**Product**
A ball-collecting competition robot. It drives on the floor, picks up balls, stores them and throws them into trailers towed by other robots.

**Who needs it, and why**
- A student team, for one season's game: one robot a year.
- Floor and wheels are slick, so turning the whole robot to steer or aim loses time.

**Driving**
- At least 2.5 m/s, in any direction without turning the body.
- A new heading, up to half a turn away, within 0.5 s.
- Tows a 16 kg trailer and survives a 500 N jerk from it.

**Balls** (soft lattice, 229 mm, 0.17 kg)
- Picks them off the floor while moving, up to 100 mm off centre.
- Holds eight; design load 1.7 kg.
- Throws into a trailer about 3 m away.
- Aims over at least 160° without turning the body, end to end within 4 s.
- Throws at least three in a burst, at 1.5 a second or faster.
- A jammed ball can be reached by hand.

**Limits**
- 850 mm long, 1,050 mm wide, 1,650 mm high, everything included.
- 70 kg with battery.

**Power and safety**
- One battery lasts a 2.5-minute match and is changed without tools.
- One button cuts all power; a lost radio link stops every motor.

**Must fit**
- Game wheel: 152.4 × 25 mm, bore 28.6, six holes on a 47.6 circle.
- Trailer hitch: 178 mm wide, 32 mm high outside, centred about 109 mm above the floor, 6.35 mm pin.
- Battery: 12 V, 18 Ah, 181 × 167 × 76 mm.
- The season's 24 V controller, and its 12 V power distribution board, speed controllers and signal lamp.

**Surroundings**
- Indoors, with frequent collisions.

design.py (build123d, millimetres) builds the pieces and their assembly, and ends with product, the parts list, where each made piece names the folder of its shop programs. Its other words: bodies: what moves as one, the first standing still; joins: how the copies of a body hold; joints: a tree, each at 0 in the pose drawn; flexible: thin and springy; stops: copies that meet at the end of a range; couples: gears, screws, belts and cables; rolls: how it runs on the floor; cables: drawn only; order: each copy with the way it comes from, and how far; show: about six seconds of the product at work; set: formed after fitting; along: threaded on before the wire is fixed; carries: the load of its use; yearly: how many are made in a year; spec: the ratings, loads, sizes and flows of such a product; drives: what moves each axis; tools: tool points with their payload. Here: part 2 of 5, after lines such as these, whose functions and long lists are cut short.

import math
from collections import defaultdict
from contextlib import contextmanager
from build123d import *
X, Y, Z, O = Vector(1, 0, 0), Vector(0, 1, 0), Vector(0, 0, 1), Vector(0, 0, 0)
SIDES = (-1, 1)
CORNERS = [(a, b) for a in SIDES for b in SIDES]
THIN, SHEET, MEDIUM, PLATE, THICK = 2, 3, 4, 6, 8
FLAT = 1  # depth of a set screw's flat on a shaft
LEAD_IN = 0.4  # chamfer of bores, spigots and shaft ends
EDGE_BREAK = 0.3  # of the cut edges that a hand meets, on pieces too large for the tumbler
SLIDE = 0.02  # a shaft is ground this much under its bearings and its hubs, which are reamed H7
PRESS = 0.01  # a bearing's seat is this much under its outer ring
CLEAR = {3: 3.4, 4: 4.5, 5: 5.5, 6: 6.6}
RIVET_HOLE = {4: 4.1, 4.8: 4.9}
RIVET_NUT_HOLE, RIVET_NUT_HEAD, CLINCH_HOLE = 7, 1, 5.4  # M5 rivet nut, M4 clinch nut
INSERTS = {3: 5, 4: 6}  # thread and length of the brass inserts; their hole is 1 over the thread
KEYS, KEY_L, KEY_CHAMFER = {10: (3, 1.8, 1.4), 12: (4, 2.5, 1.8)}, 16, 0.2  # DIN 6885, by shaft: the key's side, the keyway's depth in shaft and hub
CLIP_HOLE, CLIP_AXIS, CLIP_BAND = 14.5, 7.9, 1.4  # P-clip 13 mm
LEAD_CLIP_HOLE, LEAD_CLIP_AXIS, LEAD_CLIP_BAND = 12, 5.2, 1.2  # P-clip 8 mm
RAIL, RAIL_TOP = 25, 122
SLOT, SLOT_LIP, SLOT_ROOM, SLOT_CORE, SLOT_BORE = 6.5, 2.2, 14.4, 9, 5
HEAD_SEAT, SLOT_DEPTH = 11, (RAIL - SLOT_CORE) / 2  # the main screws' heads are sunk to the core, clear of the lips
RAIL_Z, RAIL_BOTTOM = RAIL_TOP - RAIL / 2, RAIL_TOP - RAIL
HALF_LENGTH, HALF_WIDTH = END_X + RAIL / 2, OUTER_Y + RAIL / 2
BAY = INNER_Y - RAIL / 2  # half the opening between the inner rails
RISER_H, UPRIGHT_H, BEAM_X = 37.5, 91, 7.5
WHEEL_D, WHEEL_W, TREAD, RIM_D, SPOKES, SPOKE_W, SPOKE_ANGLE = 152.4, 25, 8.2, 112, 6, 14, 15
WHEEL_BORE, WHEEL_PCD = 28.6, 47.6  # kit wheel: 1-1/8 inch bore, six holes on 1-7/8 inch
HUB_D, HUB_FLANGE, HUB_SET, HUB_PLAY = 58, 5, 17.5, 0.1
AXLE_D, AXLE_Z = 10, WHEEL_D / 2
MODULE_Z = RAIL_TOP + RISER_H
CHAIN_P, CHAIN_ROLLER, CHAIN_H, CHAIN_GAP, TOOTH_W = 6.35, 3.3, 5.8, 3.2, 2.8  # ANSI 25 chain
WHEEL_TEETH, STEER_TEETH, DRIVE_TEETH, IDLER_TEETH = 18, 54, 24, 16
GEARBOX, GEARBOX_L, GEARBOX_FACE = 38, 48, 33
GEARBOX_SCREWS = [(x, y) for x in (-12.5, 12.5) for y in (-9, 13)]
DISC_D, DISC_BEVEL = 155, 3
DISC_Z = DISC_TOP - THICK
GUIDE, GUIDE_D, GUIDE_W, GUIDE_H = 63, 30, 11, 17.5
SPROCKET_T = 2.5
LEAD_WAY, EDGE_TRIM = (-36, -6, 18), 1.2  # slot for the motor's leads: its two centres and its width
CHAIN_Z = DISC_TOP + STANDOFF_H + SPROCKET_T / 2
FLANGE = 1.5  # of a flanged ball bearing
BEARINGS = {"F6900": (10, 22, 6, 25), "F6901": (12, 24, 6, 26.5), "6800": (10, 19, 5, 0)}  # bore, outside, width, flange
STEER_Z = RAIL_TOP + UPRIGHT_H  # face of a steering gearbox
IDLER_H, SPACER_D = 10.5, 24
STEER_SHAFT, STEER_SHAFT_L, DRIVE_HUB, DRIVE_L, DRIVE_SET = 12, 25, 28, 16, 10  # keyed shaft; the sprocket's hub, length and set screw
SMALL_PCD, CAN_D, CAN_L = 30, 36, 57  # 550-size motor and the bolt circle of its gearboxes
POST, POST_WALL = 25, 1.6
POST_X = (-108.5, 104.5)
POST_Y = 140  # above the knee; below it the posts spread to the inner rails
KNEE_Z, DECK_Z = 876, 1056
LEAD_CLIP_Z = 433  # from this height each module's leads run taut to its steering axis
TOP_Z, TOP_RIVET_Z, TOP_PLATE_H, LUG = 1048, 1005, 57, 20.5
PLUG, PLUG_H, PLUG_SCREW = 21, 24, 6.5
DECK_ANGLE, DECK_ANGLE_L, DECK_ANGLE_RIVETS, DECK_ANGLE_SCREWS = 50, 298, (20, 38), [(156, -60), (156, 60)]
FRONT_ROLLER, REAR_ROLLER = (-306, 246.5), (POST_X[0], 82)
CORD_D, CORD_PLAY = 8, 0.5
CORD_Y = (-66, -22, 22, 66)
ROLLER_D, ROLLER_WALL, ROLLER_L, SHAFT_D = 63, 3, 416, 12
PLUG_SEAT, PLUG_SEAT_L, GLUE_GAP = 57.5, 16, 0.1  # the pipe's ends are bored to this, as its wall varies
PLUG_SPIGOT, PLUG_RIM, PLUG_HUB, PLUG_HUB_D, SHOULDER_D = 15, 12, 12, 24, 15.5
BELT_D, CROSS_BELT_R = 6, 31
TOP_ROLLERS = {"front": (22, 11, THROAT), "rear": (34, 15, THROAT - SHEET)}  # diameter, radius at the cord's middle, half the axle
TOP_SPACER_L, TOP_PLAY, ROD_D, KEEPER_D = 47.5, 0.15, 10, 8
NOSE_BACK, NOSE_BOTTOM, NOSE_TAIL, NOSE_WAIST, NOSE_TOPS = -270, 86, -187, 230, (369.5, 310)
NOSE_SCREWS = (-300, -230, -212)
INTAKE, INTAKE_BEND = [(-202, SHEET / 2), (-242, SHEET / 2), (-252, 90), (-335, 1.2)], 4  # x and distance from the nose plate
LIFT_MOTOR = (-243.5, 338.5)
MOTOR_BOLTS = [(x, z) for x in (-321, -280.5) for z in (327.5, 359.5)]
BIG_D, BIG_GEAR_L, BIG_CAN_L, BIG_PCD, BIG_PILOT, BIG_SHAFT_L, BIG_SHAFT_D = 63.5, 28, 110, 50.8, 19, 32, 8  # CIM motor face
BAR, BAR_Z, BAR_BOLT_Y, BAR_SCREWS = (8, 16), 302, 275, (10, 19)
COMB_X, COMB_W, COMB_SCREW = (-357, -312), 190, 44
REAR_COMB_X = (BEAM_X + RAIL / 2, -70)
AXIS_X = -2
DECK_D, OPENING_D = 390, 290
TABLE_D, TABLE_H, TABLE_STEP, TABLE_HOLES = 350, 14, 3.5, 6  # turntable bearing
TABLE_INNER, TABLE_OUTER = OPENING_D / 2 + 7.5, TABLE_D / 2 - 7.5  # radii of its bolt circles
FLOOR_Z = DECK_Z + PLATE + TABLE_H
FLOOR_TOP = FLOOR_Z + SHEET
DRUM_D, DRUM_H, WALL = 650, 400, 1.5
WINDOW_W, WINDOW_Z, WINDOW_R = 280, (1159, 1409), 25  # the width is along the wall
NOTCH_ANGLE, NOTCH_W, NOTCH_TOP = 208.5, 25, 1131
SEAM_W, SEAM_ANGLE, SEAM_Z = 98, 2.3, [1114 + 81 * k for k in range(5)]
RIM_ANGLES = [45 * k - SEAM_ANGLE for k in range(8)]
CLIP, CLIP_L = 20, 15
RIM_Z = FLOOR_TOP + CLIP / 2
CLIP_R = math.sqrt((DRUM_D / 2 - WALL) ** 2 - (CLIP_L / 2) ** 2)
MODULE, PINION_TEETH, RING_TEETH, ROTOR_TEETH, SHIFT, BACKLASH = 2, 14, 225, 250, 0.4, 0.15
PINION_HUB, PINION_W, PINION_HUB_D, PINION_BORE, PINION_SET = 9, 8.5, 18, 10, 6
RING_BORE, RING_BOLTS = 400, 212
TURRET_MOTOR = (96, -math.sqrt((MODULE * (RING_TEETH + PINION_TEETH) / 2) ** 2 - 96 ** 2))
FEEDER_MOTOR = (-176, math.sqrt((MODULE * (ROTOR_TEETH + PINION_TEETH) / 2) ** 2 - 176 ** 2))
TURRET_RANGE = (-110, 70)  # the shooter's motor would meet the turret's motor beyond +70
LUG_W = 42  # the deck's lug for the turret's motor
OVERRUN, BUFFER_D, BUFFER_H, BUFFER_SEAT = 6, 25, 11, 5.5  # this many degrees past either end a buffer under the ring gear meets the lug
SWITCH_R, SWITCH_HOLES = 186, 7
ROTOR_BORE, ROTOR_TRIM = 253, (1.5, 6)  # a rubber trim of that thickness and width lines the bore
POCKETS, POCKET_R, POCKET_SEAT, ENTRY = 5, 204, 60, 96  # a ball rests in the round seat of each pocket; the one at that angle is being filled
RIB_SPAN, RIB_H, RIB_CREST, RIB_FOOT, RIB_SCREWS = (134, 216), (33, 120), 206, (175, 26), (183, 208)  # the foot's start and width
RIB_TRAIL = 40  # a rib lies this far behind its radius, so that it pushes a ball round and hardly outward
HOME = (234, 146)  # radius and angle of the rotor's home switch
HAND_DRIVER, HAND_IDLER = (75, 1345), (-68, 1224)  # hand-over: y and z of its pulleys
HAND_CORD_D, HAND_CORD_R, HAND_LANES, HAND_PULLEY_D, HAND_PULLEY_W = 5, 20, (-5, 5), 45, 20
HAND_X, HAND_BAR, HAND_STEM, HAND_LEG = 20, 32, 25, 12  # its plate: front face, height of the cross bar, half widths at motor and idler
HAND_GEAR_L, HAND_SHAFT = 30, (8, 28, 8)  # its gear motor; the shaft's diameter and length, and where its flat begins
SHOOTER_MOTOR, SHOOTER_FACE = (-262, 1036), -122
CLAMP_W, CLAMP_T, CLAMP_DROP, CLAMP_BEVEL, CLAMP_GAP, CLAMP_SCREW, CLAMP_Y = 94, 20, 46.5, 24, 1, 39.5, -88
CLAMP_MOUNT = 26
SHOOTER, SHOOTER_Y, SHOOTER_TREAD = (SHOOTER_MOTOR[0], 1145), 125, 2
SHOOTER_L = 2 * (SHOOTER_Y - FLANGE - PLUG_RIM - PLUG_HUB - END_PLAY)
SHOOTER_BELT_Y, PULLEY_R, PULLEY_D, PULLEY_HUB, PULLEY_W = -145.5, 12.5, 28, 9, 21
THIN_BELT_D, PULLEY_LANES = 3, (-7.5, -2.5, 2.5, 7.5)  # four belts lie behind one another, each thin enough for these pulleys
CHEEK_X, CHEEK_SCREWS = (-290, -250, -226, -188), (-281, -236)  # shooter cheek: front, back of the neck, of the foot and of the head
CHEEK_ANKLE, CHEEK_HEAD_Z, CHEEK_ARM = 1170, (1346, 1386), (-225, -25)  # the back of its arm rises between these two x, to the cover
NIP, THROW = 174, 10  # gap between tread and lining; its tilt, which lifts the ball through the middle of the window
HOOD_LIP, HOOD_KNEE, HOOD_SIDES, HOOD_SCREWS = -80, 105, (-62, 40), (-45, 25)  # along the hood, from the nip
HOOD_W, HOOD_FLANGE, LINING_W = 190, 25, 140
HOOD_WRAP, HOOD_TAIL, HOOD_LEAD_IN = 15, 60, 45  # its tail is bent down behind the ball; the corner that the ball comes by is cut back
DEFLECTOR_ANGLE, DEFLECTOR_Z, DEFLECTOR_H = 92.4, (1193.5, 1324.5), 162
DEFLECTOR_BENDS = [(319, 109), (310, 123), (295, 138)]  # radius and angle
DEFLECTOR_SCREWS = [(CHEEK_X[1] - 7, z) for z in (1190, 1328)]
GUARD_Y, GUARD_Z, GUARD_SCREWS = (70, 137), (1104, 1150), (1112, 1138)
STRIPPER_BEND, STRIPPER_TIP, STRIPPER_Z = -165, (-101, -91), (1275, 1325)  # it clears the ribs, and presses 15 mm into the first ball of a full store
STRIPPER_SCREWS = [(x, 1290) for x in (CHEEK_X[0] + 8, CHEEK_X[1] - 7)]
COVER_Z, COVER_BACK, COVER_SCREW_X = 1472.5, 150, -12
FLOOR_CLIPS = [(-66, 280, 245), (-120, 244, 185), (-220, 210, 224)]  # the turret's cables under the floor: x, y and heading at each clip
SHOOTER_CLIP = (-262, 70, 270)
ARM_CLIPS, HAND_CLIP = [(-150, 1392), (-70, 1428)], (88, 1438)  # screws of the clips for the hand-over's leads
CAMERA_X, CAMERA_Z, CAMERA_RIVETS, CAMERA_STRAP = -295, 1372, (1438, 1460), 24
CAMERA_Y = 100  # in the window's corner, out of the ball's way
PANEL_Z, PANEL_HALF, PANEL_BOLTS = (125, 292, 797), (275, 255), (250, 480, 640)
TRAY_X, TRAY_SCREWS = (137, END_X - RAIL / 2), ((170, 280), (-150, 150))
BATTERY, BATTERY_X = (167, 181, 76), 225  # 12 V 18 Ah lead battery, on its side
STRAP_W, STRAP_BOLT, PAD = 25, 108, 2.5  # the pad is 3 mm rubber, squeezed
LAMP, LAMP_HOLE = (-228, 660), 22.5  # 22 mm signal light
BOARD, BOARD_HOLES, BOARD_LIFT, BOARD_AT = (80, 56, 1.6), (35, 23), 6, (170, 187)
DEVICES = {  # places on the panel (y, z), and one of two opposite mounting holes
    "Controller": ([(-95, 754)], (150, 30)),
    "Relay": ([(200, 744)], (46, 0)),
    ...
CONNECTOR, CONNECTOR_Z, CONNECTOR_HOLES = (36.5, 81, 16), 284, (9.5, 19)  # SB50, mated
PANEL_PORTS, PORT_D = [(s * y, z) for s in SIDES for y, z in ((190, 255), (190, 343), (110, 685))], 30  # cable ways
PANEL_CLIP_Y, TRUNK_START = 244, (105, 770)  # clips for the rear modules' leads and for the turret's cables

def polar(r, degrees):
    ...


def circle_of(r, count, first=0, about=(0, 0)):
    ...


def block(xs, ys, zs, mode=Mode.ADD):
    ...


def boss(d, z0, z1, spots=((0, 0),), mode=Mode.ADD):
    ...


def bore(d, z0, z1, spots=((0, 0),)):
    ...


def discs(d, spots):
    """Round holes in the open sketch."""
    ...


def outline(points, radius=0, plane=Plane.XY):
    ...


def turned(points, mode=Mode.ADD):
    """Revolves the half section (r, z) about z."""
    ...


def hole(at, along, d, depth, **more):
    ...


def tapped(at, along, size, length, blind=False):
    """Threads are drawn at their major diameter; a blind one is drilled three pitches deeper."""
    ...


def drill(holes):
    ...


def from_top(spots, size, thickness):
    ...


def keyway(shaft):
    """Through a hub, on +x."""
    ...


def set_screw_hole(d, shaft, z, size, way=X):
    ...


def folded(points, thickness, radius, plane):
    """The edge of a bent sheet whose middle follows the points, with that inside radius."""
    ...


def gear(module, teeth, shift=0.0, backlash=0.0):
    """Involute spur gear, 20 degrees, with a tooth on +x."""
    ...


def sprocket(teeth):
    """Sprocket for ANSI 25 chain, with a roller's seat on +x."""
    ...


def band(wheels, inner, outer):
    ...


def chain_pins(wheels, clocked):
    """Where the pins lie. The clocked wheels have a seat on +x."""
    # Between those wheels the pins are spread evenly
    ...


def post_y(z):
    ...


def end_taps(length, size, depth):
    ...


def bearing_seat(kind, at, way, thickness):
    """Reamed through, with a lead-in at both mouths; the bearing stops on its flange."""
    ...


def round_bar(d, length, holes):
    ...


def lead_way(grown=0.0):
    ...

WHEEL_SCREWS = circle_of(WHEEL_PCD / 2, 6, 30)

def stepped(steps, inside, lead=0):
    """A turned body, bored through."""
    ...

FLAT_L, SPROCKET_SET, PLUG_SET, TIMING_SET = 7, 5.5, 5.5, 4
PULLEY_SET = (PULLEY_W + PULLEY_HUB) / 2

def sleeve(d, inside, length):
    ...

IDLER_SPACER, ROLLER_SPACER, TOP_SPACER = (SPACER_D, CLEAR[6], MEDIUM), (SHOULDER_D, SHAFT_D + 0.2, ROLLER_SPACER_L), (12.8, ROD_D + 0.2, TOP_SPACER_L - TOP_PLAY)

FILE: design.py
POST_PLUG_HOLES = [hole((0, PLUG / 2, TOP_Z - DECK_Z), -Y, 5.1, PLUG)] + [tapped((s * PLUG_SCREW, 0, 0), -Z, 4, 12, True) for s in SIDES]


def make_post_plug():
    with BuildPart() as plug:
        block((-PLUG / 2, PLUG / 2), (-PLUG / 2, PLUG / 2), (-PLUG_H, 0))
        drill(POST_PLUG_HOLES)
    return plug.part


# ======== Made pieces: elevator

NOSE_PLATE_HOLES = (bearing_seat("F6901", O, Z, PLATE)
                    + from_top([(x - HALF_LENGTH - FRONT_ROLLER[0], BAR_Z - FRONT_ROLLER[1]) for x in BAR_SCREWS], 4, PLATE))


def nose_plate(top, slots):
    """About the front roller's axis."""
    with BuildPart() as plate:
        with BuildSketch(Plane.XY.shift_origin((-FRONT_ROLLER[0], -FRONT_ROLLER[1], 0))):
            add(outline([(-HALF_LENGTH, NOSE_BOTTOM), (NOSE_TAIL, NOSE_BOTTOM), (NOSE_BACK, NOSE_WAIST), (NOSE_BACK, top), (-HALF_LENGTH, top)], 1.5))
            discs(CLEAR[5], [(x, RAIL_Z) for x in NOSE_SCREWS])
            if slots:
                discs(7, [(-283, 301.5)])
                with Locations(*[(x - 2, z) for x, z in slots]):
                    SlotCenterToCenter(5, CLEAR[6], mode=Mode.SUBTRACT)  # the motor plate slides to tighten the belt
        extrude(amount=PLATE)
        drill(NOSE_PLATE_HOLES)
    return plate.part


def make_tall_nose_plate():
    return nose_plate(NOSE_TOPS[0], MOTOR_BOLTS)


def make_short_nose_plate():
    return nose_plate(NOSE_TOPS[1], [])


INTAKE_GUIDE_HOLES = [hole((x, 0, 0), Z, CLEAR[5], SHEET) for x in NOSE_SCREWS[1:]]


def make_intake_guide():
    """Steers a ball that comes in off centre to the cords; its tip bears on the nose plate."""
    with BuildPart() as guide:
        extrude(folded(INTAKE, SHEET, INTAKE_BEND, Plane.XZ), RAIL / 2, dir=Y, both=True)
        drill(INTAKE_GUIDE_HOLES)
    return guide.part


LIFT_SCREWS = circle_of(BIG_PCD / 2, 2, 45, LIFT_MOTOR)


def make_motor_plate():
    with BuildPart() as plate:
        with BuildSketch(Plane.XY.shift_origin((-LIFT_MOTOR[0], -LIFT_MOTOR[1], 0))):
            add(outline([(-329.5, NOSE_TOPS[0]), (-329.5, 320), (-304, 320), (-304, 307.5), (-217, 307.5), (-217, NOSE_TOPS[0])], 3))
            discs(CLEAR[6], MOTOR_BOLTS)
            discs(CLEAR[5], LIFT_SCREWS)
            discs(BIG_PILOT + 0.2, [LIFT_MOTOR])
        extrude(amount=PLATE)
    return plate.part


NOSE_BAR_L = 2 * (BAY + RAIL)
NOSE_BAR_HOLES = ([hole((-BAR[0] / 2, 0, s * BAR_BOLT_Y), X, CLEAR[5], BAR[0]) for s in SIDES]
                  + [tapped((0, BAR[1] / 2, s * COMB_SCREW), -Y, 4, 10, True) for s in SIDES])


def make_nose_bar():
    with BuildPart() as bar:
        Box(*BAR, NOSE_BAR_L)
        drill(NOSE_BAR_HOLES)
    return bar.part


def comb(back, tips, slot, screw):
    """About its row of screws; the slots are open at the tips."""
    with BuildPart() as plate:
        with BuildSketch():
            add(outline([(back, -COMB_W / 2), (tips, -COMB_W / 2), (tips, COMB_W / 2), (back, COMB_W / 2)], 3))
            with Locations(*[(tips, y) for y in CORD_Y]):
                SlotCenterToCenter(2 * slot, CORD_D + 4, mode=Mode.SUBTRACT)
            discs(CLEAR[screw], [(0, s * COMB_SCREW) for s in SIDES])
        extrude(amount=SHEET)
    return plate.part


def make_cord_comb():
    """Keeps the front cords in their lanes."""
    return comb(*(x + HALF_LENGTH + BAR[0] / 2 for x in COMB_X), 18, 4)


def make_rear_comb():
    """Leads the rear cords on to their plain roller, each in its lane."""
    return comb(*(x - BEAM_X for x in REAR_COMB_X), 24, 5)


def pipe(length):
    with BuildPart() as tube:
        boss(ROLLER_D, 0, length)
        bore(ROLLER_D - 2 * ROLLER_WALL, 0, length)
        bore(PLUG_SEAT, 0, PLUG_SEAT_L)
        bore(PLUG_SEAT, length - PLUG_SEAT_L, length)
    return tube.part


def make_roller_tube():
    return pipe(ROLLER_L)


def make_shooter_tube():
    return pipe(SHOOTER_L)


def groove(cord, radius, heights):
    """Round-bottomed grooves whose floor takes a cord with its middle at that radius."""
    middle, half = radius + CORD_PLAY, cord / 2 + CORD_PLAY
    with BuildSketch(Plane.XZ) as section, Locations(*[(middle + cord, z) for z in heights]):
        SlotCenterToCenter(2 * cord, 2 * half)
    revolve(section.sketch, Axis.Z, mode=Mode.SUBTRACT)


ROLLER_PLUG_STEPS = [(PLUG_SEAT - GLUE_GAP, -PLUG_SPIGOT), (ROLLER_D, 0), (PLUG_HUB_D, PLUG_RIM), (SHOULDER_D, PLUG_RIM + PLUG_HUB - 1), (0, PLUG_RIM + PLUG_HUB)]
ROLLER_PLUG_HOLES = set_screw_hole(PLUG_HUB_D, SHAFT_D, PLUG_RIM + PLUG_SET, 5)


def make_roller_plug():
    """Its groove is the pulley for the crossed belt."""
    with BuildPart() as plug:
        stepped(ROLLER_PLUG_STEPS, SHAFT_D, LEAD_IN)
        groove(BELT_D, CROSS_BELT_R, [PLUG_RIM / 2])
        drill(ROLLER_PLUG_HOLES)
    return plug.part


ROLLER_BORE, RING_RELIEF = ROD_D + 1, (16, 1)  # the relief clears a bearing's inner ring


def idle_roller(d, half, cord, radius, lanes):
    """Grooved for its cords, with a ball bearing in each end."""
    _, seat, width, _ = BEARINGS["6800"]
    with BuildPart() as roller:
        stepped([(d, -half), (0, half)], ROLLER_BORE)
        groove(cord, radius, lanes)
        for s in SIDES:
            drill([hole(Z * s * half, -Z * s, seat - PRESS, width, countersink=seat - PRESS + 2 * LEAD_IN), hole(Z * s * half, -Z * s, RING_RELIEF[0], width + RING_RELIEF[1])])
    return roller.part


def top_roller(d, radius, half_axle):
    return idle_roller(d, half_axle - TOP_SPACER_L, CORD_D, radius, CORD_Y)


def make_front_top_roller():
    return top_roller(*TOP_ROLLERS["front"])


def make_rear_top_roller():
    return top_roller(*TOP_ROLLERS["rear"])


ROD_TAP = (5, 15)
RODS = {"front": (ROD_D, 2 * TOP_ROLLERS["front"][2]), "rear": (ROD_D, 2 * TOP_ROLLERS["rear"][2]), "keeper": (KEEPER_D, 2 * POST_Y + POST)}


def make_front_top_axle():
    return round_bar(ROD_D - SLIDE, RODS["front"][1], end_taps(RODS["front"][1], *ROD_TAP))


def make_rear_top_axle():
    return round_bar(ROD_D - SLIDE, RODS["rear"][1], end_taps(RODS["rear"][1], *ROD_TAP))


def make_cord_keeper():
    return round_bar(*RODS["keeper"], end_taps(RODS["keeper"][1], *ROD_TAP))


# ======== Made pieces: turret

INNER_RING_SCREWS, OUTER_RING_SCREWS = circle_of(TABLE_INNER, TABLE_HOLES), circle_of(TABLE_OUTER, TABLE_HOLES, 30)
PLUG_SCREWS = [(POST_X[0] - AXIS_X + a * PLUG_SCREW, b * POST_Y) for a, b in CORNERS]
SWITCH_SCREWS = [(a * SWITCH_HOLES, b * SWITCH_R) for a, b in CORNERS]
DECK_HOLES = (from_top(INNER_RING_SCREWS, 4, PLATE) + from_top([(x - AXIS_X, y) for x, y in DECK_ANGLE_SCREWS], 5, PLATE) + from_top(SWITCH_SCREWS, 3, PLATE)
              + [hole((x, y, PLATE), -Z, CLEAR[4], PLATE, countersink=9) for x, y in PLUG_SCREWS]
              + [hole((x, y, PLATE), -Z, CLEAR[4], PLATE) for x, y in circle_of(SMALL_PCD / 2, 4, 45, TURRET_MOTOR)])


def make_deck():
    with BuildPart() as deck:
        with BuildSketch():
            Circle(DECK_D / 2)
            with Locations((TURRET_MOTOR[0], TURRET_MOTOR[1] + 30)):
                RectangleRounded(LUG_W, 102, 5)
            Circle(OPENING_D / 2, mode=Mode.SUBTRACT)
            discs(PINION_HUB_D + 1, [TURRET_MOTOR])
        extrude(amount=PLATE)
        drill(DECK_HOLES)
    return deck.part


RING_SCREWS = circle_of(RING_BOLTS, 4)
BUFFERS = [polar(RING_BOLTS, -math.degrees(math.acos((TURRET_MOTOR[0] - s * (LUG_W + BUFFER_D) / 2) / RING_BOLTS)) - end - s * OVERRUN) for s, end in zip(SIDES, TURRET_RANGE)]
RING_GEAR_HOLES = [hole((x, y, THICK), -Z, 5.1, THICK) for x, y in RING_SCREWS + BUFFERS]


def make_ring_gear():
    with BuildPart() as ring:
        extrude(gear(MODULE, RING_TEETH, -SHIFT, BACKLASH), THICK, dir=Z)
        bore(RING_BORE, 0, THICK)
        drill(RING_GEAR_HOLES)
    return ring.part


CLIP_RIVETS = [polar(CLIP_R - CLIP * 0.6, a) for a in RIM_ANGLES]
SHOOTER_FEET = [(x, s * (SHOOTER_Y + THICK / 2)) for s in SIDES for x in CHEEK_SCREWS]
CLAMP_SCREWS, CLAMP_MOUNTS = ([(SHOOTER_MOTOR[0] + s * x, CLAMP_Y) for s in SIDES] for x in (CLAMP_SCREW, CLAMP_MOUNT))
FEEDER_SCREWS = circle_of(SMALL_PCD / 2, 4, 45, FEEDER_MOTOR)
*CLIP_SCREWS, SHOOTER_CLIP_SCREW = (tuple(Vector(x, y) + Vector(*polar(reach, heading + 90)))[:2] for (x, y, heading), reach in [(clip, CLIP_HOLE) for clip in FLOOR_CLIPS] + [(SHOOTER_CLIP, LEAD_CLIP_HOLE)])
HOME_SCREWS = [tuple(Vector(*polar(*HOME)) + Vector(*polar(s * SWITCH_HOLES, HOME[1] + 90)))[:2] for s in SIDES]
CAMERA_PORT, GROMMET_D = (-260, 158), 20
DRUM_FLOOR_HOLES = ([hole((x, y, SHEET), -Z, d, SHEET) for d, spots in ((CLINCH_HOLE, INNER_RING_SCREWS), (RIVET_HOLE[4], CLIP_RIVETS)) for x, y in spots]
                    + from_top(HOME_SCREWS, 3, SHEET))


def make_drum_floor():
    with BuildPart() as floor:
        with BuildSketch():
            Circle(DRUM_D / 2 - WALL - 0.2)
            Circle(OPENING_D / 2, mode=Mode.SUBTRACT)
            discs(CLEAR[4], OUTER_RING_SCREWS + SHOOTER_FEET + FEEDER_SCREWS + [SHOOTER_CLIP_SCREW])
            discs(5.1, RING_SCREWS + BUFFERS)
            discs(CLEAR[5], CLAMP_MOUNTS + CLIP_SCREWS)
            discs(10, CLAMP_SCREWS)  # room for their heads
            discs(PINION_HUB_D + 1, [FEEDER_MOTOR])
            discs(GROMMET_D, [CAMERA_PORT])
            with Locations((SHOOTER_MOTOR[0], SHOOTER_BELT_Y)):
                RectangleRounded(PULLEY_D + 5, PULLEY_W + 2, 3, mode=Mode.SUBTRACT)
            discs(64, [polar(268, a) for a in (0, 22.5, 45, 247.5, 270, 292.5, 315, 337.5)])  # lightening
        extrude(amount=SHEET)
        chamfer(floor.edges().sort_by(SortBy.LENGTH)[-2:], EDGE_BREAK)  # the rim leads the wall on
        drill(DRUM_FLOOR_HOLES)
    return floor.part


ROTOR_T, ROTOR_BACKLASH = 5, 0.35  # acetal grows with heat
RIB_PLACES = [Rot(0, 0, 360 * k / POCKETS) * Pos(0, -RIB_TRAIL, 0) for k in range(POCKETS)]
RIB_SPOTS = [(r, 8 - RIB_FOOT[1]) for r in RIB_SCREWS]
RIB_BOLTS = [tuple((at * Pos(*spot)).position)[:2] for at in RIB_PLACES for spot in RIB_SPOTS]
MAGNET_D, MAGNET_H = 10, 3
FEEDER_ROTOR_HOLES = [hole((*polar(*HOME), ROTOR_T), -Z, MAGNET_D - 0.3, ROTOR_T, ream=MAGNET_D - 0.1)]  # the home switch's magnet is pressed in


def make_feeder_rotor():
    """A magazine of five pockets. It steps clockwise to store each ball, and turns anticlockwise to feed the shooter.

    The pocket at the shooter stays empty while it is being filled, and the seats keep the others' balls out at the wall, away from the bore.
    """
    with BuildPart() as rotor:
        extrude(gear(MODULE, ROTOR_TEETH, -SHIFT, ROTOR_BACKLASH), ROTOR_T, dir=Z)
        bore(ROTOR_BORE, 0, ROTOR_T)
        bore(POCKET_SEAT, 0, ROTOR_T, circle_of(POCKET_R, POCKETS, ENTRY))
        bore(CLEAR[4], 0, ROTOR_T, OUTER_RING_SCREWS + RIB_BOLTS)
        drill(FEEDER_ROTOR_HOLES)
    return rotor.part


def make_feeder_rib():
    """A wall between two pockets: low at the bore, where the ball rolls in, and higher than the ball's middle where it pushes."""
    (start, end), bend = RIB_SPAN, 2 * SHEET
    with BuildPart() as rib:
        extrude(folded([(-RIB_FOOT[1], SHEET / 2), (0, SHEET / 2), (0, 2 * bend)], SHEET, SHEET, Plane.YZ.offset(RIB_FOOT[0])), end - RIB_FOOT[0], dir=X)
        with BuildSketch(Plane.XZ) as wall:
            add(outline([(start, bend + THIN), (RIB_FOOT[0], bend + THIN), (RIB_FOOT[0], bend), (end, bend), (end, RIB_H[1]), (RIB_CREST, RIB_H[1]), (start, RIB_H[0])]))
            fillet([v for v in wall.vertices() if v.Y > 2 * bend or v.X < RIB_FOOT[0] - 1], 4)
        extrude(amount=SHEET / 2, both=True)
        bore(CLEAR[4], 0, SHEET, RIB_SPOTS)
    return rib.part


HAND_SCREWS = [(s * (SHOOTER_Y + THICK / 2), COVER_Z - HAND_BAR * k / 4) for s in SIDES for k in (1, 3)]
HAND_MOTOR_SCREWS = circle_of(SMALL_PCD / 2, 4, 45, HAND_DRIVER)
HAND_PLATE_HOLES = from_top([HAND_CLIP], 4, PLATE)


def make_hand_over_plate():
    """Bridges the cheeks' arms, and holds two driven cords aslant over the bore. Its x is the turret's y, its y the height.

    The cords take a ball at z = 1115, while the elevator's still hold it. They squeeze it by 27 mm against the bore's trim and roll it over into the pocket, so it is never thrown.
    """
    (y, z), half, chin = HAND_DRIVER, SHOOTER_Y + THICK + PLATE, COVER_Z - HAND_BAR
    along = (Vector(HAND_DRIVER) - Vector(HAND_IDLER)).normalized()
    tip = [Vector(HAND_IDLER) + (Z.cross(along) * s - along) * HAND_LEG for s in SIDES]
    with BuildPart() as plate:
        with BuildSketch():
            add(outline([(half, COVER_Z), (-half, COVER_Z), (-half, chin), (y - HAND_STEM, chin), (y - HAND_STEM, z + HAND_STEM), *tip[::-1], (y - 10, z - HAND_STEM),
                         (y + HAND_STEM, z - HAND_STEM), (y + HAND_STEM, chin), (half, chin)], 5))
            discs(16.1, [HAND_DRIVER])
            discs(CLEAR[4], HAND_SCREWS + HAND_MOTOR_SCREWS)
            discs(CLEAR[5], [HAND_IDLER])
        extrude(amount=PLATE)
        drill(HAND_PLATE_HOLES)
    return plate.part


HAND_HUB_D, HAND_SET = 20, HAND_PULLEY_W / 2 + 4
HAND_PULLEY_STEPS = [(HAND_PULLEY_D, -HAND_PULLEY_W / 2), (HAND_HUB_D, HAND_PULLEY_W / 2), (0, HAND_X - 1)]
HAND_PULLEY_HOLES = set_screw_hole(HAND_HUB_D, HAND_SHAFT[0], HAND_SET, 4)
STUD_L, STUD_TAP, STUD_SPACER = HAND_X + HAND_PULLEY_W / 2 + TOP_PLAY, (5, 10), (*TOP_SPACER[:2], HAND_X - HAND_PULLEY_W / 2)


def make_hand_over_pulley():
    with BuildPart() as pulley:
        stepped(HAND_PULLEY_STEPS, HAND_SHAFT[0], LEAD_IN)
        groove(HAND_CORD_D, HAND_CORD_R, HAND_LANES)
        drill(HAND_PULLEY_HOLES)
    return pulley.part


def make_hand_over_idler():
    return idle_roller(HAND_PULLEY_D, HAND_PULLEY_W / 2, HAND_CORD_D, HAND_CORD_R, HAND_LANES)


def make_idler_stud():
    return round_bar(ROD_D - SLIDE, STUD_L, end_taps(STUD_L, *STUD_TAP))


def make_stud_spacer():
    return sleeve(*STUD_SPACER)


def wall_angle(length):
    return math.degrees(length / (DRUM_D / 2 - WALL / 2))


def wall_opening(angle, width, heights, radius, rounded):
    """A cutter whose sides are square to the wall."""
    with BuildPart() as cutter:
        section = outline([(DRUM_D / 2 - 10, heights[0]), (DRUM_D / 2 + 10, heights[0]), (DRUM_D / 2 + 10, heights[1]), (DRUM_D / 2 - 10, heights[1])], plane=Plane.XZ)
        revolve(Rot(0, 0, angle - wall_angle(width) / 2) * section, Axis.Z, wall_angle(width))
        if radius:
            fillet([e for e in cutter.edges().filter_by(GeomType.LINE) if abs((e % 0).Z) < 0.1 and any(abs(e.center().Z - z) < 0.1 for z in rounded)], radius)
    return cutter.part


SEAM_GAP = 1
WINDOW = (180, WINDOW_W, [z - FLOOR_Z for z in WINDOW_Z], WINDOW_R)
NOTCH = (NOTCH_ANGLE, NOTCH_W, [-NOTCH_W, NOTCH_TOP - FLOOR_Z], NOTCH_W / 2 - 1)
SEAM_HOLES = [(s * SEAM_ANGLE, z, CLEAR[5]) for s in SIDES for z in SEAM_Z]  # angle, height, diameter
WALL_HOLES = (SEAM_HOLES + [(a, RIM_Z, CLEAR[4]) for a in RIM_ANGLES] + [(DEFLECTOR_ANGLE, z, CLEAR[6]) for z in DEFLECTOR_Z]
              + [(180, z, RIVET_HOLE[4]) for z in CAMERA_RIVETS])
STRIP_HOLES = SEAM_HOLES + [(RIM_ANGLES[0], RIM_Z, CLEAR[4])]


def radial(holes):
    return [hole((*polar(DRUM_D / 2 + 5, a), z - FLOOR_Z), (*polar(-1, a), 0), d, 10) for a, z, d in holes]


def make_drum_wall():
    cutters = [wall_opening(*WINDOW, WINDOW[2]), wall_opening(*NOTCH, NOTCH[2][1:]), wall_opening(0, SEAM_GAP, (-1, DRUM_H + 1), 0, [])]
    with BuildPart() as wall:
        stepped([(DRUM_D, 0), (0, DRUM_H)], DRUM_D - 2 * WALL)
        add(cutters, mode=Mode.SUBTRACT)
        chamfer(wall.edges().filter_by(lambda e: e.length > 2 * WALL), EDGE_BREAK)  # by hand, before rolling
        drill(radial(WALL_HOLES))
    return wall.part


def make_seam_strip():
    with BuildPart() as strip:
        with BuildSketch(Plane.XZ.rotated((0, 0, -wall_angle(SEAM_W) / 2))), Locations((DRUM_D / 2, 0)):
            Rectangle(WALL, DRUM_H, align=Align.MIN)
        revolve(axis=Axis.Z, revolution_arc=wall_angle(SEAM_W))
        chamfer(strip.edges().filter_by(lambda e: e.length > 2 * WALL), EDGE_BREAK)  # by hand, before rolling
        drill(radial(STRIP_HOLES))
    return strip.part


CLAMP_RISE = FLOOR_Z - SHOOTER_MOTOR[1]
CLAMP_SADDLE_HOLES = ([hole((s * CLAMP_SCREW, CLAMP_RISE, CLAMP_T / 2), -Y, CLEAR[5], CLAMP_RISE) for s in SIDES]
                      + [tapped((s * CLAMP_MOUNT, CLAMP_RISE, CLAMP_T / 2), -Y, 5, 11, True) for s in SIDES])
CLAMP_CAP_HOLES = [tapped((s * CLAMP_SCREW, -CLAMP_GAP / 2, CLAMP_T / 2), -Y, 5, 13, True) for s in SIDES]


def clamp_half(points, holes):
    """About the shooter motor's axis; the halves stand apart, so that the screws squeeze the motor."""
    with BuildPart() as half:
        extrude(outline(points + [(-x, y) for x, y in points[::-1]]), CLAMP_T, dir=Z)
        bore(BIG_D, 0, CLAMP_T)
        drill(holes)
    return half.part


def make_clamp_saddle():
    return clamp_half([(CLAMP_W / 2, CLAMP_GAP / 2), (CLAMP_W / 2, CLAMP_RISE)], CLAMP_SADDLE_HOLES)


def make_clamp_cap():
    return clamp_half([(CLAMP_W / 2 - CLAMP_BEVEL, -CLAMP_DROP), (CLAMP_W / 2, CLAMP_BEVEL - CLAMP_DROP), (CLAMP_W / 2, -CLAMP_GAP / 2)], CLAMP_CAP_HOLES)


HOOD_AT = Pos(SHOOTER[0], 0, SHOOTER[1]) * Rot(0, THROW, 0) * Pos(0, 0, ROLLER_D / 2 + 2 * SHOOTER_TREAD + NIP)  # the sheet's underside at the nip
HOOD_HOLES = [hole((x, -SHOOTER_Y, 15), Y, CLEAR[4], 2 * SHOOTER_Y) for x in HOOD_SCREWS]
HOOD_BOLTS = [(p.X, p.Z) for p in ((HOOD_AT * Pos(h["at"])).position for h in HOOD_HOLES)]

SHOOTER_CHEEK_HOLES = (bearing_seat("F6901", O, Z, THICK) + from_top([(x - SHOOTER[0], z - SHOOTER[1]) for x, z in HOOD_BOLTS + DEFLECTOR_SCREWS + STRIPPER_SCREWS + ARM_CLIPS], 4, THICK)
                       + [tapped((x - SHOOTER[0], FLOOR_TOP - SHOOTER[1], THICK / 2), Y, 4, 12, True) for x in CHEEK_SCREWS]
                       + [tapped((CHEEK_X[2] - SHOOTER[0], z - SHOOTER[1], THICK / 2), -X, 4, 9, True) for z in GUARD_SCREWS]
                       + [tapped((HAND_X - SHOOTER[0], z - SHOOTER[1], THICK / 2), -X, 4, 12, True) for y, z in HAND_SCREWS if y > 0]
                       + [tapped((COVER_SCREW_X - SHOOTER[0], COVER_Z - SHOOTER[1], THICK / 2), -Y, 4, 9, True)])


def make_shooter_cheek():
    """Its arm reaches over the balls to the middle of the drum, and carries the hand-over and the cover."""
    (front, neck, heel, back), (chin, top) = CHEEK_X, CHEEK_HEAD_Z
    arm = [(HAND_X, COVER_Z - HAND_BAR), (HAND_X, COVER_Z), (CHEEK_ARM[1], COVER_Z), (CHEEK_ARM[0], top)]
    with BuildPart() as cheek:
        with BuildSketch(Plane.XY.shift_origin((-SHOOTER[0], -SHOOTER[1], 0))):
            add(outline([(front, FLOOR_TOP), (heel, FLOOR_TOP), (heel, CHEEK_ANKLE), (neck, CHEEK_ANKLE + 6), (neck, chin), (back, chin), *arm, (front, top)], 2))
        extrude(amount=THICK)
        drill(SHOOTER_CHEEK_HOLES)
    return cheek.part


SHOOTER_PULLEY_STEPS = [(PULLEY_D, -PULLEY_W / 2), (PLUG_HUB_D, PULLEY_W / 2), (0, PULLEY_W / 2 + PULLEY_HUB)]


def shooter_pulley(inside):
    with BuildPart() as pulley:
        stepped(SHOOTER_PULLEY_STEPS, inside, LEAD_IN)
        groove(THIN_BELT_D, PULLEY_R, PULLEY_LANES)
        drill(set_screw_hole(PLUG_HUB_D, inside, PULLEY_SET, 4))
    return pulley.part


def make_shooter_pulley():
    return shooter_pulley(SHAFT_D)


def make_shooter_motor_pulley():
    return shooter_pulley(BIG_SHAFT_D)


def hood_back(level, thickness, radius):
    """From the nip back to the tail's end; level is the height of its middle over the hood's underside."""
    knee = Vector(HOOD_KNEE + level * math.tan(math.radians(HOOD_WRAP / 2)), level)
    tail, half = Plane((knee.X, 0, knee.Y), X.rotate(Axis.Y, HOOD_WRAP), Z.rotate(Axis.Y, HOOD_WRAP)), LINING_W / 2
    extrude(folded([(0, level), knee, knee + Vector(*polar(HOOD_TAIL, -HOOD_WRAP))], thickness, radius, Plane.XZ), half, dir=Y, both=True)
    extrude(outline([(10, half), (HOOD_TAIL, half), (HOOD_TAIL, half - HOOD_LEAD_IN)], plane=tail), thickness, both=True, mode=Mode.SUBTRACT)


def make_hood():
    """The roller squeezes the ball against it and lets go at the nip; only its two horns reach on to the window.

    Its tail closes over a ball that the rotor brings, and presses it on to the roller.
    """
    side, flat = SHOOTER_Y - THIN / 2, SHOOTER_Y - 2 * THIN
    horns = [(HOOD_SIDES[0], flat), (HOOD_LIP, HOOD_W / 2 + 9)]
    with BuildPart() as hood:
        extrude(folded([(-side, HOOD_FLANGE), (-side, THIN / 2), (side, THIN / 2), (side, HOOD_FLANGE)], THIN, THIN, Plane.YZ.offset(HOOD_SIDES[0])), HOOD_SIDES[1] - HOOD_SIDES[0], dir=X)
        extrude(outline(horns + [(x, -y) for x, y in horns[::-1]]), THIN, dir=Z)
        with BuildSketch(), Locations((HOOD_LIP, 0)):
            RectangleRounded(-2 * HOOD_LIP, HOOD_W, 12)
        extrude(amount=THIN, mode=Mode.SUBTRACT)
        hood_back(THIN / 2, THIN, THIN)
        drill(HOOD_HOLES)
    return hood.part


DEFLECTOR_R, DEFLECTOR_MID = math.sqrt((DRUM_D / 2 - WALL) ** 2 - 15 ** 2), sum(DEFLECTOR_Z) / 2
DEFLECTOR_FOOT = Plane(polar(DEFLECTOR_R, DEFLECTOR_ANGLE), polar(1, DEFLECTOR_ANGLE + 90), polar(-1, DEFLECTOR_ANGLE))


def make_deflector():
    """Eases the balls in from the wall, never more than 30 degrees across their way, and wraps round the edge of the shooter's cheek."""
    foot = [tuple(DEFLECTOR_FOOT.from_local_coords((x, 0, THIN / 2)))[:2] for x in (-13, 16)]
    line = foot + [polar(*bend) for bend in DEFLECTOR_BENDS] + [(CHEEK_X[1] + x, SHOOTER_Y - THIN / 2) for x in (4.5, -16)]
    with BuildPart() as blade:
        extrude(folded(line, THIN, THIN, Plane.XY), DEFLECTOR_H / 2, dir=Z, both=True)
        drill([hole(DEFLECTOR_FOOT.origin + Z * (z - DEFLECTOR_MID), DEFLECTOR_FOOT.z_dir, CLEAR[6], THIN) for z in DEFLECTOR_Z]
              + [hole((x, SHOOTER_Y, z - DEFLECTOR_MID), -Y, CLEAR[4], THIN) for x, z in DEFLECTOR_SCREWS])
    return blade.part


def make_roller_guard():
    """Keeps a ball off the tread until it is nearly in line with the window. Its x is the turret's y, its y the height."""
    with BuildPart() as guard:
        with BuildSketch():
            add(outline([(GUARD_Y[0], GUARD_Z[0]), (GUARD_Y[1], GUARD_Z[0]), (GUARD_Y[1], GUARD_Z[1]), (GUARD_Y[0], GUARD_Z[1])], 4))
            discs(CLEAR[4], [(SHOOTER_Y + THICK / 2, z) for z in GUARD_SCREWS])
        extrude(amount=SHEET)
    return guard.part


STRIPPER_HOLES = [hole((x, SHEET - SHOOTER_Y, z - STRIPPER_Z[0]), -Y, CLEAR[4], SHEET, countersink=9) for x, z in STRIPPER_SCREWS]


def make_stripper():
    """Stops a ball in line with the window, and turns the rib's push outward, on to the roller."""
    side = SHEET / 2 - SHOOTER_Y
    with BuildPart() as blade:
        extrude(folded([(CHEEK_X[0], side), (STRIPPER_BEND, side), STRIPPER_TIP], SHEET, SHEET, Plane.XY), STRIPPER_Z[1] - STRIPPER_Z[0], dir=Z)
        drill(STRIPPER_HOLES)
    return blade.part


CAMERA_R = math.sqrt((DRUM_D / 2 - WALL) ** 2 - (CAMERA_STRAP / 2) ** 2)
BRACKET_NUT = (CAMERA_X, 0)


def make_camera_bracket():
    """Holds up the cover's front edge, from which the camera hangs."""
    with BuildPart() as bracket:
        extrude(folded([(THIN / 2, -48), (THIN / 2, -THIN / 2), (40, -THIN / 2)], THIN, THIN, Plane.XZ), CAMERA_STRAP / 2, dir=Y, both=True)
        drill([hole((0, 0, z - COVER_Z), X, RIVET_HOLE[4], THIN) for z in CAMERA_RIVETS] + [hole((CAMERA_R + CAMERA_X, 0, 0), -Z, CLINCH_HOLE, THIN)])
    return bracket.part


HAND_HOLE, HAND_HOLES = 110, [(x, s * y) for s in SIDES for x, y in ((-190, CAMERA_Y), (-95, 220), (55, 215))]
COVER_SCREWS = [(COVER_SCREW_X, s * (SHOOTER_Y + THICK / 2)) for s in SIDES]


def make_drum_cover():
    """It lies inside the rim and keeps the balls in; a hand reaches them through its six large holes."""
    with BuildPart() as cover:
        with BuildSketch():
            Circle(DRUM_D / 2 - WALL - 0.5)
            split(bisect_by=Plane.YZ.offset(COVER_BACK), keep=Keep.BOTTOM)
            discs(HAND_HOLE, HAND_HOLES)
            discs(CLEAR[4], COVER_SCREWS + [BRACKET_NUT])
            discs(CLEAR[6], [(CAMERA_X, CAMERA_Y)])
        extrude(amount=WALL)
    return cover.part


# ======== Made pieces: electrics

def device_screws(name):
    spots, (u, v) = DEVICES[name]
    return [(y + s * u, z + s * v) for y, z in spots for s in SIDES]


BOARD_SCREWS = [(BOARD_AT[0] + a * BOARD_HOLES[0], BOARD_AT[1] + b * BOARD_HOLES[1]) for a, b in CORNERS]
PANEL_SCREWS = [(s * post_y(z), z) for s in SIDES for z in PANEL_BOLTS]
CONNECTOR_SCREWS = [(s * CONNECTOR_HOLES[0], CONNECTOR_Z + CONNECTOR_HOLES[1]) for s in SIDES]
PANEL_CLIP_SCREWS = [(s * PANEL_CLIP_Y, LEAD_CLIP_Z) for s in SIDES]
TRUNK_SCREW = (TRUNK_START[0] - CLIP_HOLE, TRUNK_START[1])
DEVICE_SCREWS = [p for name in DEVICES for p in device_screws(name)]
PANEL_INSERTS = {3: BOARD_SCREWS + CONNECTOR_SCREWS, 4: DEVICE_SCREWS + PANEL_CLIP_SCREWS}
PANEL_HOLES = ([hole((y, z, PLATE), -Z, size + 1, PLATE) for size, spots in PANEL_INSERTS.items() for y, z in spots]
               + [hole((y, z, PLATE), -Z, CLEAR[5], PLATE) for y, z in PANEL_SCREWS + [TRUNK_SCREW]])


def make_panel():
    """Its x is the robot's y, its y the height above the floor."""
    half = [(PANEL_HALF[0], PANEL_Z[0]), (PANEL_HALF[0], PANEL_Z[1]), (PANEL_HALF[1], PANEL_Z[1]), (PANEL_HALF[1], PANEL_Z[2])]
    with BuildPart() as panel:
        with BuildSketch():
            add(outline(half + [(-y, z) for y, z in half[::-1]], 5))
            discs(LAMP_HOLE, [LAMP])
            discs(PORT_D, PANEL_PORTS)
        extrude(amount=PLATE)
        drill(PANEL_HOLES)
    return panel.part


def make_battery_tray():
    (front, back), mid, relief = (x - BATTERY_X for x in TRAY_X), THIN / 2, 3 * THIN
    with BuildPart() as tray:
        extrude(folded([(front + mid, RAIL), (front + mid, mid), (back - mid, mid), (back - mid, RAIL)], THIN, THIN, Plane.XZ), BAY - relief, dir=Y, both=True)
        extrude(folded([(mid - BAY, RAIL), (mid - BAY, mid), (BAY - mid, mid), (BAY - mid, RAIL)], THIN, THIN, Plane.YZ.offset(front + relief)), back - front - 2 * relief, dir=X)
        bore(CLINCH_HOLE, 0, THIN, [(0, s * STRAP_BOLT) for s in SIDES])
        bore(90, 0, THIN, [(0, 185), (0, 0)])
        drill([hole((x - BATTERY_X, -BAY, RAIL / 2), Y, CLEAR[5], 2 * BAY) for x in TRAY_SCREWS[0]] + [hole((back, y, RAIL / 2), -X, CLEAR[5], THIN) for y in TRAY_SCREWS[1]])
    return tray.part


def make_battery_strap():
    side, top = BATTERY[1] / 2 + THIN, BATTERY[2] + PAD + THIN / 2
    half = [(side, top), (side, THIN / 2), (STRAP_BOLT + 10, THIN / 2)]
    with BuildPart() as strap:
        extrude(folded([(-y, z) for y, z in half[::-1]] + half, THIN, THIN, Plane.YZ), STRAP_W / 2, dir=X, both=True)
        bore(CLEAR[4], 0, THIN, [(0, s * STRAP_BOLT) for s in SIDES])
    return strap.part


def make_sensor_board():
    with BuildPart() as board:
        with BuildSketch():
            RectangleRounded(*BOARD[:2], 2)
            discs(3.2, [(a * BOARD_HOLES[0], b * BOARD_HOLES[1]) for a, b in CORNERS])
        extrude(amount=BOARD[2])
    return board.part


# ======== Bought pieces

HEADS = {"Button screw": ("ISO7380", {3: (5.7, 1.65, 2), 4: (7.6, 2.2, 2.5), 5: (9.5, 2.75, 3), 6: (10.5, 3.3, 4), 8: (14, 4.4, 5)}),
         "Cap screw": ("ISO4762", {4: (7, 4, 3), 5: (8.5, 5, 4), 6: (10, 6, 5)}),
         "Sunk screw": ("ISO10642", {4: (8.96, 2.48, 2.5)}),
         "Set screw": ("ISO4026", {3: (3, 2, 1.5), 4: (4, 2.5, 2), 5: (5, 3, 2.5)})}  # head diameter, height, key
RIVETS = {4: ((8, 2.5, 4.5), (10, 4.5, 6.5), (12, 6.5, 8.5), (16, 8.5, 12)), 4.8: ((10, 4, 6), (12, 6, 8))}  # length, least and greatest grip
NUTS = {4: (7, 3.2, 5), 5: (8, 4.7, 6.2), 6: (10, 5.2, 7), 8: (13, 6.8, 9.2)}  # across flats, height of the hexagon, overall
WASHERS = {"Washer": (12, 6.4, 1.6), "Washer M5": (10, 5.3, 1), "Large washer": (15, 5.3, 1)}  # outside, inside, thickness


def hexagon(flats, z):
    with BuildSketch(Plane.XY.offset(z)) as sketch:
        RegularPolygon(flats / 2, 6, major_radius=False)
    return sketch.sketch


def make_screw(kind, size, length):
    (head, high, key), r = HEADS[kind][1][size], size / 2
    tip = [(0, -length), (0.8 * r, -length), (r, 0.2 * r - length)]
    rest, top = {"Button screw": ([(r, 0), (head / 2, 0), (head / 2, 0.15 * high), (0.43 * head, 0.5 * high), (0.33 * head, 0.8 * high), (0.23 * head, high)], high),
                 "Cap screw": ([(r, 0), (head / 2, 0), (head / 2, 0.9 * high), (0.45 * head, high)], high),
                 "Sunk screw": ([(r, -high), (head / 2, 0)], 0),
                 "Set screw": ([(r, 0)], 0)}[kind]
    with BuildPart() as screw:
        turned(tip + rest + [(0, top)])
        extrude(hexagon(key, top), -0.6 * high, mode=Mode.SUBTRACT)
    return screw.part


def make_lock_nut(size):
    flats, body, high = NUTS[size]
    with BuildPart() as nut:
        extrude(hexagon(flats, 0), body)
        boss(0.92 * flats, body, high)
        bore(size, 0, high)
    return nut.part


def make_washer(name):
    return sleeve(*WASHERS[name])


def make_spring_pin(d, length, wall):
    with BuildPart() as pin:
        boss(d, -length, 0)
        chamfer(pin.edges().filter_by(GeomType.CIRCLE), wall / 3)
        bore(d - 2 * wall, -length, 0)
        block((0, d), (-0.06 * d, 0.06 * d), (-length, 0), Mode.SUBTRACT)
    return pin.part


THUMB_L = 10


def make_thumb_screw():
    # Its knurl is left out
    with BuildPart() as screw:
        stepped([(4, -THUMB_L), (8, 0), (16, 6), (0, 9.5)], 0)
    return screw.part


def make_stop_buffer():
    with BuildPart() as buffer:
        stepped([(BUFFER_D, 0), (0, BUFFER_H)], 5.1)
        fillet(buffer.edges().filter_by(GeomType.CIRCLE).group_by(SortBy.RADIUS)[-1].sort_by(Axis.Z)[-1], 1)
        bore(9, BUFFER_SEAT, BUFFER_H)
    return buffer.part


def make_rivet(d, grip):
    """As set."""
    with BuildPart() as rivet:
        turned([(0, 0.42 * d), (0.4 * d, 0.42 * d), (1.05 * d, 0.15 * d), (1.05 * d, 0), (d / 2, 0), (d / 2, -grip), (0.72 * d, -grip), (0.72 * d, -grip - 0.4 * d), (0.5 * d, -grip - d), (0, -grip - d)])
    return rivet.part


RIVET_NUT_THREAD = (-4.3, -9.8)


def make_rivet_nut():
    """As set in a post's wall."""
    (start, end), r = RIVET_NUT_THREAD, RIVET_NUT_HOLE / 2
    with BuildPart() as nut:
        turned([(2.8, RIVET_NUT_HEAD), (5, RIVET_NUT_HEAD), (5, 0), (r, 0), (r, -POST_WALL), (4.7, -POST_WALL), (4.7, -POST_WALL - 1.3), (r - 0.05, -POST_WALL - 1.3), (r - 0.05, end), (2.5, end), (2.5, start), (2.8, start)])
    return nut.part


def make_clinch_nut():
    with BuildPart() as nut:
        stepped([(CLINCH_HOLE, -0.9), (7.9, 0), (0, 2)], 4)
    return nut.part


def make_insert(size):
    with BuildPart() as insert:
        stepped([(size + 1, -INSERTS[size]), (0, 0)], size)
    return insert.part


def p_clip(reach, axis, band_, width, screw):
    """As closed; the cables run along y."""
    with BuildPart() as clip:
        block((0, reach + width / 2), (-width / 2, width / 2), (0, 2 * band_))
        with Locations((0, 0, axis)):
            Cylinder(axis, width, rotation=(90, 0, 0))
            Cylinder(axis - band_, width, rotation=(90, 0, 0), mode=Mode.SUBTRACT)
        bore(screw, 0, 2 * band_, [(reach, 0)])
    return clip.part


def make_cable_clip():
    return p_clip(CLIP_HOLE, CLIP_AXIS, CLIP_BAND, 12, 5.3)


def make_lead_clip():
    return p_clip(LEAD_CLIP_HOLE, LEAD_CLIP_AXIS, LEAD_CLIP_BAND, 10, 4.4)


def make_key(shaft):
    side = KEYS[shaft][0]
    with BuildPart() as key:
        with BuildSketch():
            SlotOverall(KEY_L, side)
        extrude(amount=side)
        chamfer(key.faces().sort_by(Axis.Z)[0].edges() + key.faces().sort_by(Axis.Z)[-1].edges(), KEY_CHAMFER)
    return key.part


def make_rotor_trim():
    """The ball rolls over it."""
    (wall, wide), r = ROTOR_TRIM, ROTOR_BORE / 2
    with BuildPart() as trim:
        turned([(r - wall, -wall), (r + wide, -wall), (r + wide, 0), (r, 0), (r, ROTOR_T), (r + wide, ROTOR_T), (r + wide, ROTOR_T + wall), (r - wall, ROTOR_T + wall)])
        fillet(trim.edges().filter_by(GeomType.CIRCLE).group_by(SortBy.RADIUS)[0], wall)
    return trim.part


def make_edge_trim():
    with BuildPart() as trim:
        extrude(lead_way(), SPROCKET_T)
        for z in (-1, SPROCKET_T):
            extrude(Pos(0, 0, z) * lead_way(1.5), 1)
        extrude(lead_way(-EDGE_TRIM), SPROCKET_T + 1, both=True, mode=Mode.SUBTRACT)
    return trim.part


SLOT_NUT, SLOT_BALL = (11, 4.6, 16), 3


def make_slot_nut():
    """Its origin lies in the profile's face. Its sprung ball keeps it at its place; it can also be rolled into a slot whose ends are shut."""
    wide, thick, long = SLOT_NUT
    half = [(SLOT / 2 - 0.2, -0.5), (SLOT / 2 - 0.2, -SLOT_LIP), (wide / 2, -SLOT_LIP), (wide / 2, -SLOT_LIP - 1), (3.2, -SLOT_LIP - thick)]
    with BuildPart() as nut:
        extrude(outline(half + [(-y, z) for y, z in half[::-1]], plane=Plane.YZ), long / 2, both=True)
        with Locations((long / 2 - SLOT_BALL, 0, SLOT_BALL / 2 - SLOT_DEPTH)):
            Sphere(SLOT_BALL / 2)
        bore(5, -SLOT_LIP - thick, 0)
    return nut.part


def make_outer_ring(kind):
    inside, outside, width, flange = BEARINGS[kind]
    race, shield = inside / 2 + 1.55, outside / 2 - 1.5
    rim = [(flange / 2, 0), (flange / 2, FLANGE), (outside / 2, FLANGE)] if flange else [(outside / 2 - 0.3, 0), (outside / 2, 0.3)]
    with BuildPart() as ring:
        turned([(race, 0.3), (shield, 0.3), (shield, 0), *rim, (outside / 2, width - 0.3), (outside / 2 - 0.3, width), (shield, width), (shield, width - 0.3), (race, width - 0.3),
                (race, width / 2 + 1.05), (race + 0.8, width / 2 + 1.05), (race + 0.8, width / 2 - 1.05), (race, width / 2 - 1.05)])
    return ring.part


def make_inner_ring(kind):
    inside, _, width, _ = BEARINGS[kind]
    with BuildPart() as ring:
        stepped([(inside + 3, 0), (inside + 4.6, width / 2 - 1), (inside + 3, width / 2 + 1), (0, width)], inside)
    return ring.part


GUIDE_MID = DISC_Z + THICK / 2 - MODULE_Z - PLATE


def make_guide_wheel():
    root = GUIDE * math.sqrt(2) - (DISC_D / 2 + THICK / 2 - DISC_BEVEL) - 0.04
    mouth = GUIDE_D / 2 - root
    with BuildPart() as wheel:
        turned([(r, GUIDE_MID + z) for r, z in ((7.05, -GUIDE_W / 2), (GUIDE_D / 2, -GUIDE_W / 2), (GUIDE_D / 2, -mouth), (root, 0), (GUIDE_D / 2, mouth), (GUIDE_D / 2, GUIDE_W / 2), (7.05, GUIDE_W / 2))])
    return wheel.part


def make_guide_bush():
    low, high = GUIDE_MID - GUIDE_W / 2 - 0.05, GUIDE_MID + GUIDE_W / 2 + 0.05
    with BuildPart() as bush:
        turned([(4.03, 0), (9, 0), (9, low), (7, low), (7, high), (13, high), (13, high + 0.5), (7.5, GUIDE_H), (4.03, GUIDE_H)])
    return bush.part


def make_wheel():
    with BuildPart() as wheel:
        stepped([(WHEEL_D - 2 * TREAD, -WHEEL_W / 2), (0, WHEEL_W / 2)], RIM_D)
        boss(HUB_D + 4, -WHEEL_W / 2, WHEEL_W / 2)
        for width, depth in ((SPOKE_W, 4), (4, WHEEL_W - 6)):  # each spoke is a web with a rib
            with PolarLocations((RIM_D + HUB_D) / 4, SPOKES, SPOKE_ANGLE):
                Box((RIM_D - HUB_D) / 2 + 4, width, depth)
        bore(WHEEL_BORE, -WHEEL_W, WHEEL_W)
        bore(5.2, -WHEEL_W, WHEEL_W, WHEEL_SCREWS)
    return wheel.part


def make_tread():
    with BuildPart() as tread:
        stepped([(WHEEL_D, -WHEEL_W / 2), (0, WHEEL_W / 2)], WHEEL_D - 2 * TREAD)
        fillet(tread.edges().filter_by(GeomType.CIRCLE).group_by(SortBy.RADIUS)[-1], 4)
    return tread.part


def make_chain(wheels, clocked):
    # The link plates are unbroken bands
    with BuildPart() as chain:
        roller = Face(Wire.make_circle(CHAIN_ROLLER / 2 - 0.1, Plane.XY.offset(-CHAIN_GAP / 2 - 2)))
        extrude([Pos(p) * roller for p in chain_pins(wheels, clocked)], CHAIN_GAP + 4, dir=Z, clean=False)
        plates = band(wheels, -CHAIN_H / 2, CHAIN_H / 2)
        extrude([Pos(0, 0, z) * plates for z in (-CHAIN_GAP / 2 - 1.3, CHAIN_GAP / 2)], 1.3, dir=Z, clean=False)
    return chain.part


def make_wheel_sprocket():
    with BuildPart() as wheel:
        extrude(sprocket(WHEEL_TEETH), TOOTH_W / 2, dir=Z, both=True)
        boss(26, 0, SPROCKET_SET + 4)
        bore(AXLE_D, -TOOTH_W, SPROCKET_SET + 4)
        drill([hole((13, 0, SPROCKET_SET), -X, 5, 13)])
    return wheel.part


def make_drive_sprocket():
    """Its set screw bears on the key."""
    with BuildPart() as wheel:
        extrude(sprocket(DRIVE_TEETH), TOOTH_W / 2, dir=Z, both=True)
        boss(DRIVE_HUB - 0.05, 0, DRIVE_L - TOOTH_W / 2)
        bore(STEER_SHAFT, -TOOTH_W, DRIVE_L)
        keyway(STEER_SHAFT)
        drill([hole((DRIVE_HUB / 2, 0, DRIVE_SET), -X, 4, DRIVE_HUB / 2)])
    return wheel.part


IDLER_MID = CHAIN_Z - STEER_Z - MEDIUM


def make_idler():
    with BuildPart() as wheel:
        extrude(Pos(0, 0, IDLER_MID) * sprocket(IDLER_TEETH), TOOTH_W / 2, dir=Z, both=True)
        boss(24, IDLER_MID - 3.5, IDLER_MID + 3.5)
        bore(11.1, 0, IDLER_H)
        bore(15.1, IDLER_MID - 1.55, IDLER_MID + 1.55)
    return wheel.part


def make_idler_bush():
    with BuildPart() as bush:
        stepped([(11, 0), (15, IDLER_MID - 1.5), (11, IDLER_MID + 1.5), (0, IDLER_H)], 6.06)
    return bush.part


SHAFT_SINK = 10  # a gearbox's output shaft is drawn this far into it


def make_output_shaft(d, length, flat_from):
    with BuildPart() as bar:
        boss(d, -SHAFT_SINK, length)
        boss(d + 3, -SHAFT_SINK, 2 - SHAFT_SINK)
        block((d / 2 - FLAT, d), (-d, d), (flat_from, length), Mode.SUBTRACT)
    return bar.part


def key_seat(d, length):
    """The floor of the keyway in a shaft's +x side."""
    return Plane((d / 2 - KEYS[d][1], 0, length - 1 - KEY_L / 2), Z, X)


def make_keyed_shaft(d, length):
    with BuildPart() as bar:
        boss(d, -SHAFT_SINK, length)
        boss(d + 3, -SHAFT_SINK, 2 - SHAFT_SINK)
        with BuildSketch(key_seat(d, length)):
            SlotOverall(KEY_L, KEYS[d][0])
        extrude(amount=d, mode=Mode.SUBTRACT)
    return bar.part


def shaft_room(d, high=0):
    bore(d + 0.1, -SHAFT_SINK, high + 1)
    bore(d + 3.1, -SHAFT_SINK - 0.05, 2.05 - SHAFT_SINK)


CAN_TAGS = [(s * 13, 0) for s in SIDES]


def make_can():
    """550-size motor; its face is on z = 0."""
    with BuildPart() as can:
        boss(CAN_D, -CAN_L, 0)
        chamfer(can.edges().sort_by(Axis.Z)[0], 1)
        boss(13, -CAN_L - 4, -CAN_L)
        bore(3.2, -CAN_L - 4, -CAN_L - 3)
        bore(7, -CAN_L, 4 - CAN_L, circle_of(12, 4, 45))  # vents
        for x, y in CAN_TAGS:
            block((x - 0.6, x + 0.6), (-2.4, 2.4), (-CAN_L - 6, -CAN_L))
            block((x * 1.2, x * 1.5), (-5, 5), (12 - CAN_L, 17 - CAN_L), Mode.SUBTRACT)
    return can.part


MOTOR_PLUG, MOTOR_PLUG_Y, TIE_Y, TIE = (8, 16, 24), -60, -55, (4.8, 1.2)  # beside a wheel motor's can
MOTOR_PLUG_X, MOTOR_PLUG_R = -(CAN_D + MOTOR_PLUG[0]) / 2, 2


def make_motor_plug():
    # Its two halves are drawn as one
    with BuildPart() as plug_:
        with BuildSketch():
            RectangleRounded(*MOTOR_PLUG[:2], MOTOR_PLUG_R)
        extrude(amount=MOTOR_PLUG[2] / 2, both=True)
    return plug_.part


def make_motor_tie():
    """Binds the plug to the can, so that the motor's tags take no pull."""
    corners = [(MOTOR_PLUG_X - MOTOR_PLUG[0] / 2 + MOTOR_PLUG_R, s * (MOTOR_PLUG_R - MOTOR_PLUG[1] / 2), MOTOR_PLUG_R) for s in SIDES]
    with BuildPart() as tie:
        extrude(band([(0, 0, CAN_D / 2), *corners], 0, TIE[1]), TIE[0] / 2, dir=Z, both=True)
        block((CAN_D / 2 + TIE[1] / 2, CAN_D / 2 + 6), (-3.5, 3.5), (-4, 4))
    return tie.part


DRIVE_TAPS = [(x, GEARBOX / 2, y - GEARBOX_FACE) for x, y in GEARBOX_SCREWS]
ENCODER_PLUG = Vector(GEARBOX / 2 + 4, -10, -GEARBOX_FACE)  # midway between two standoffs
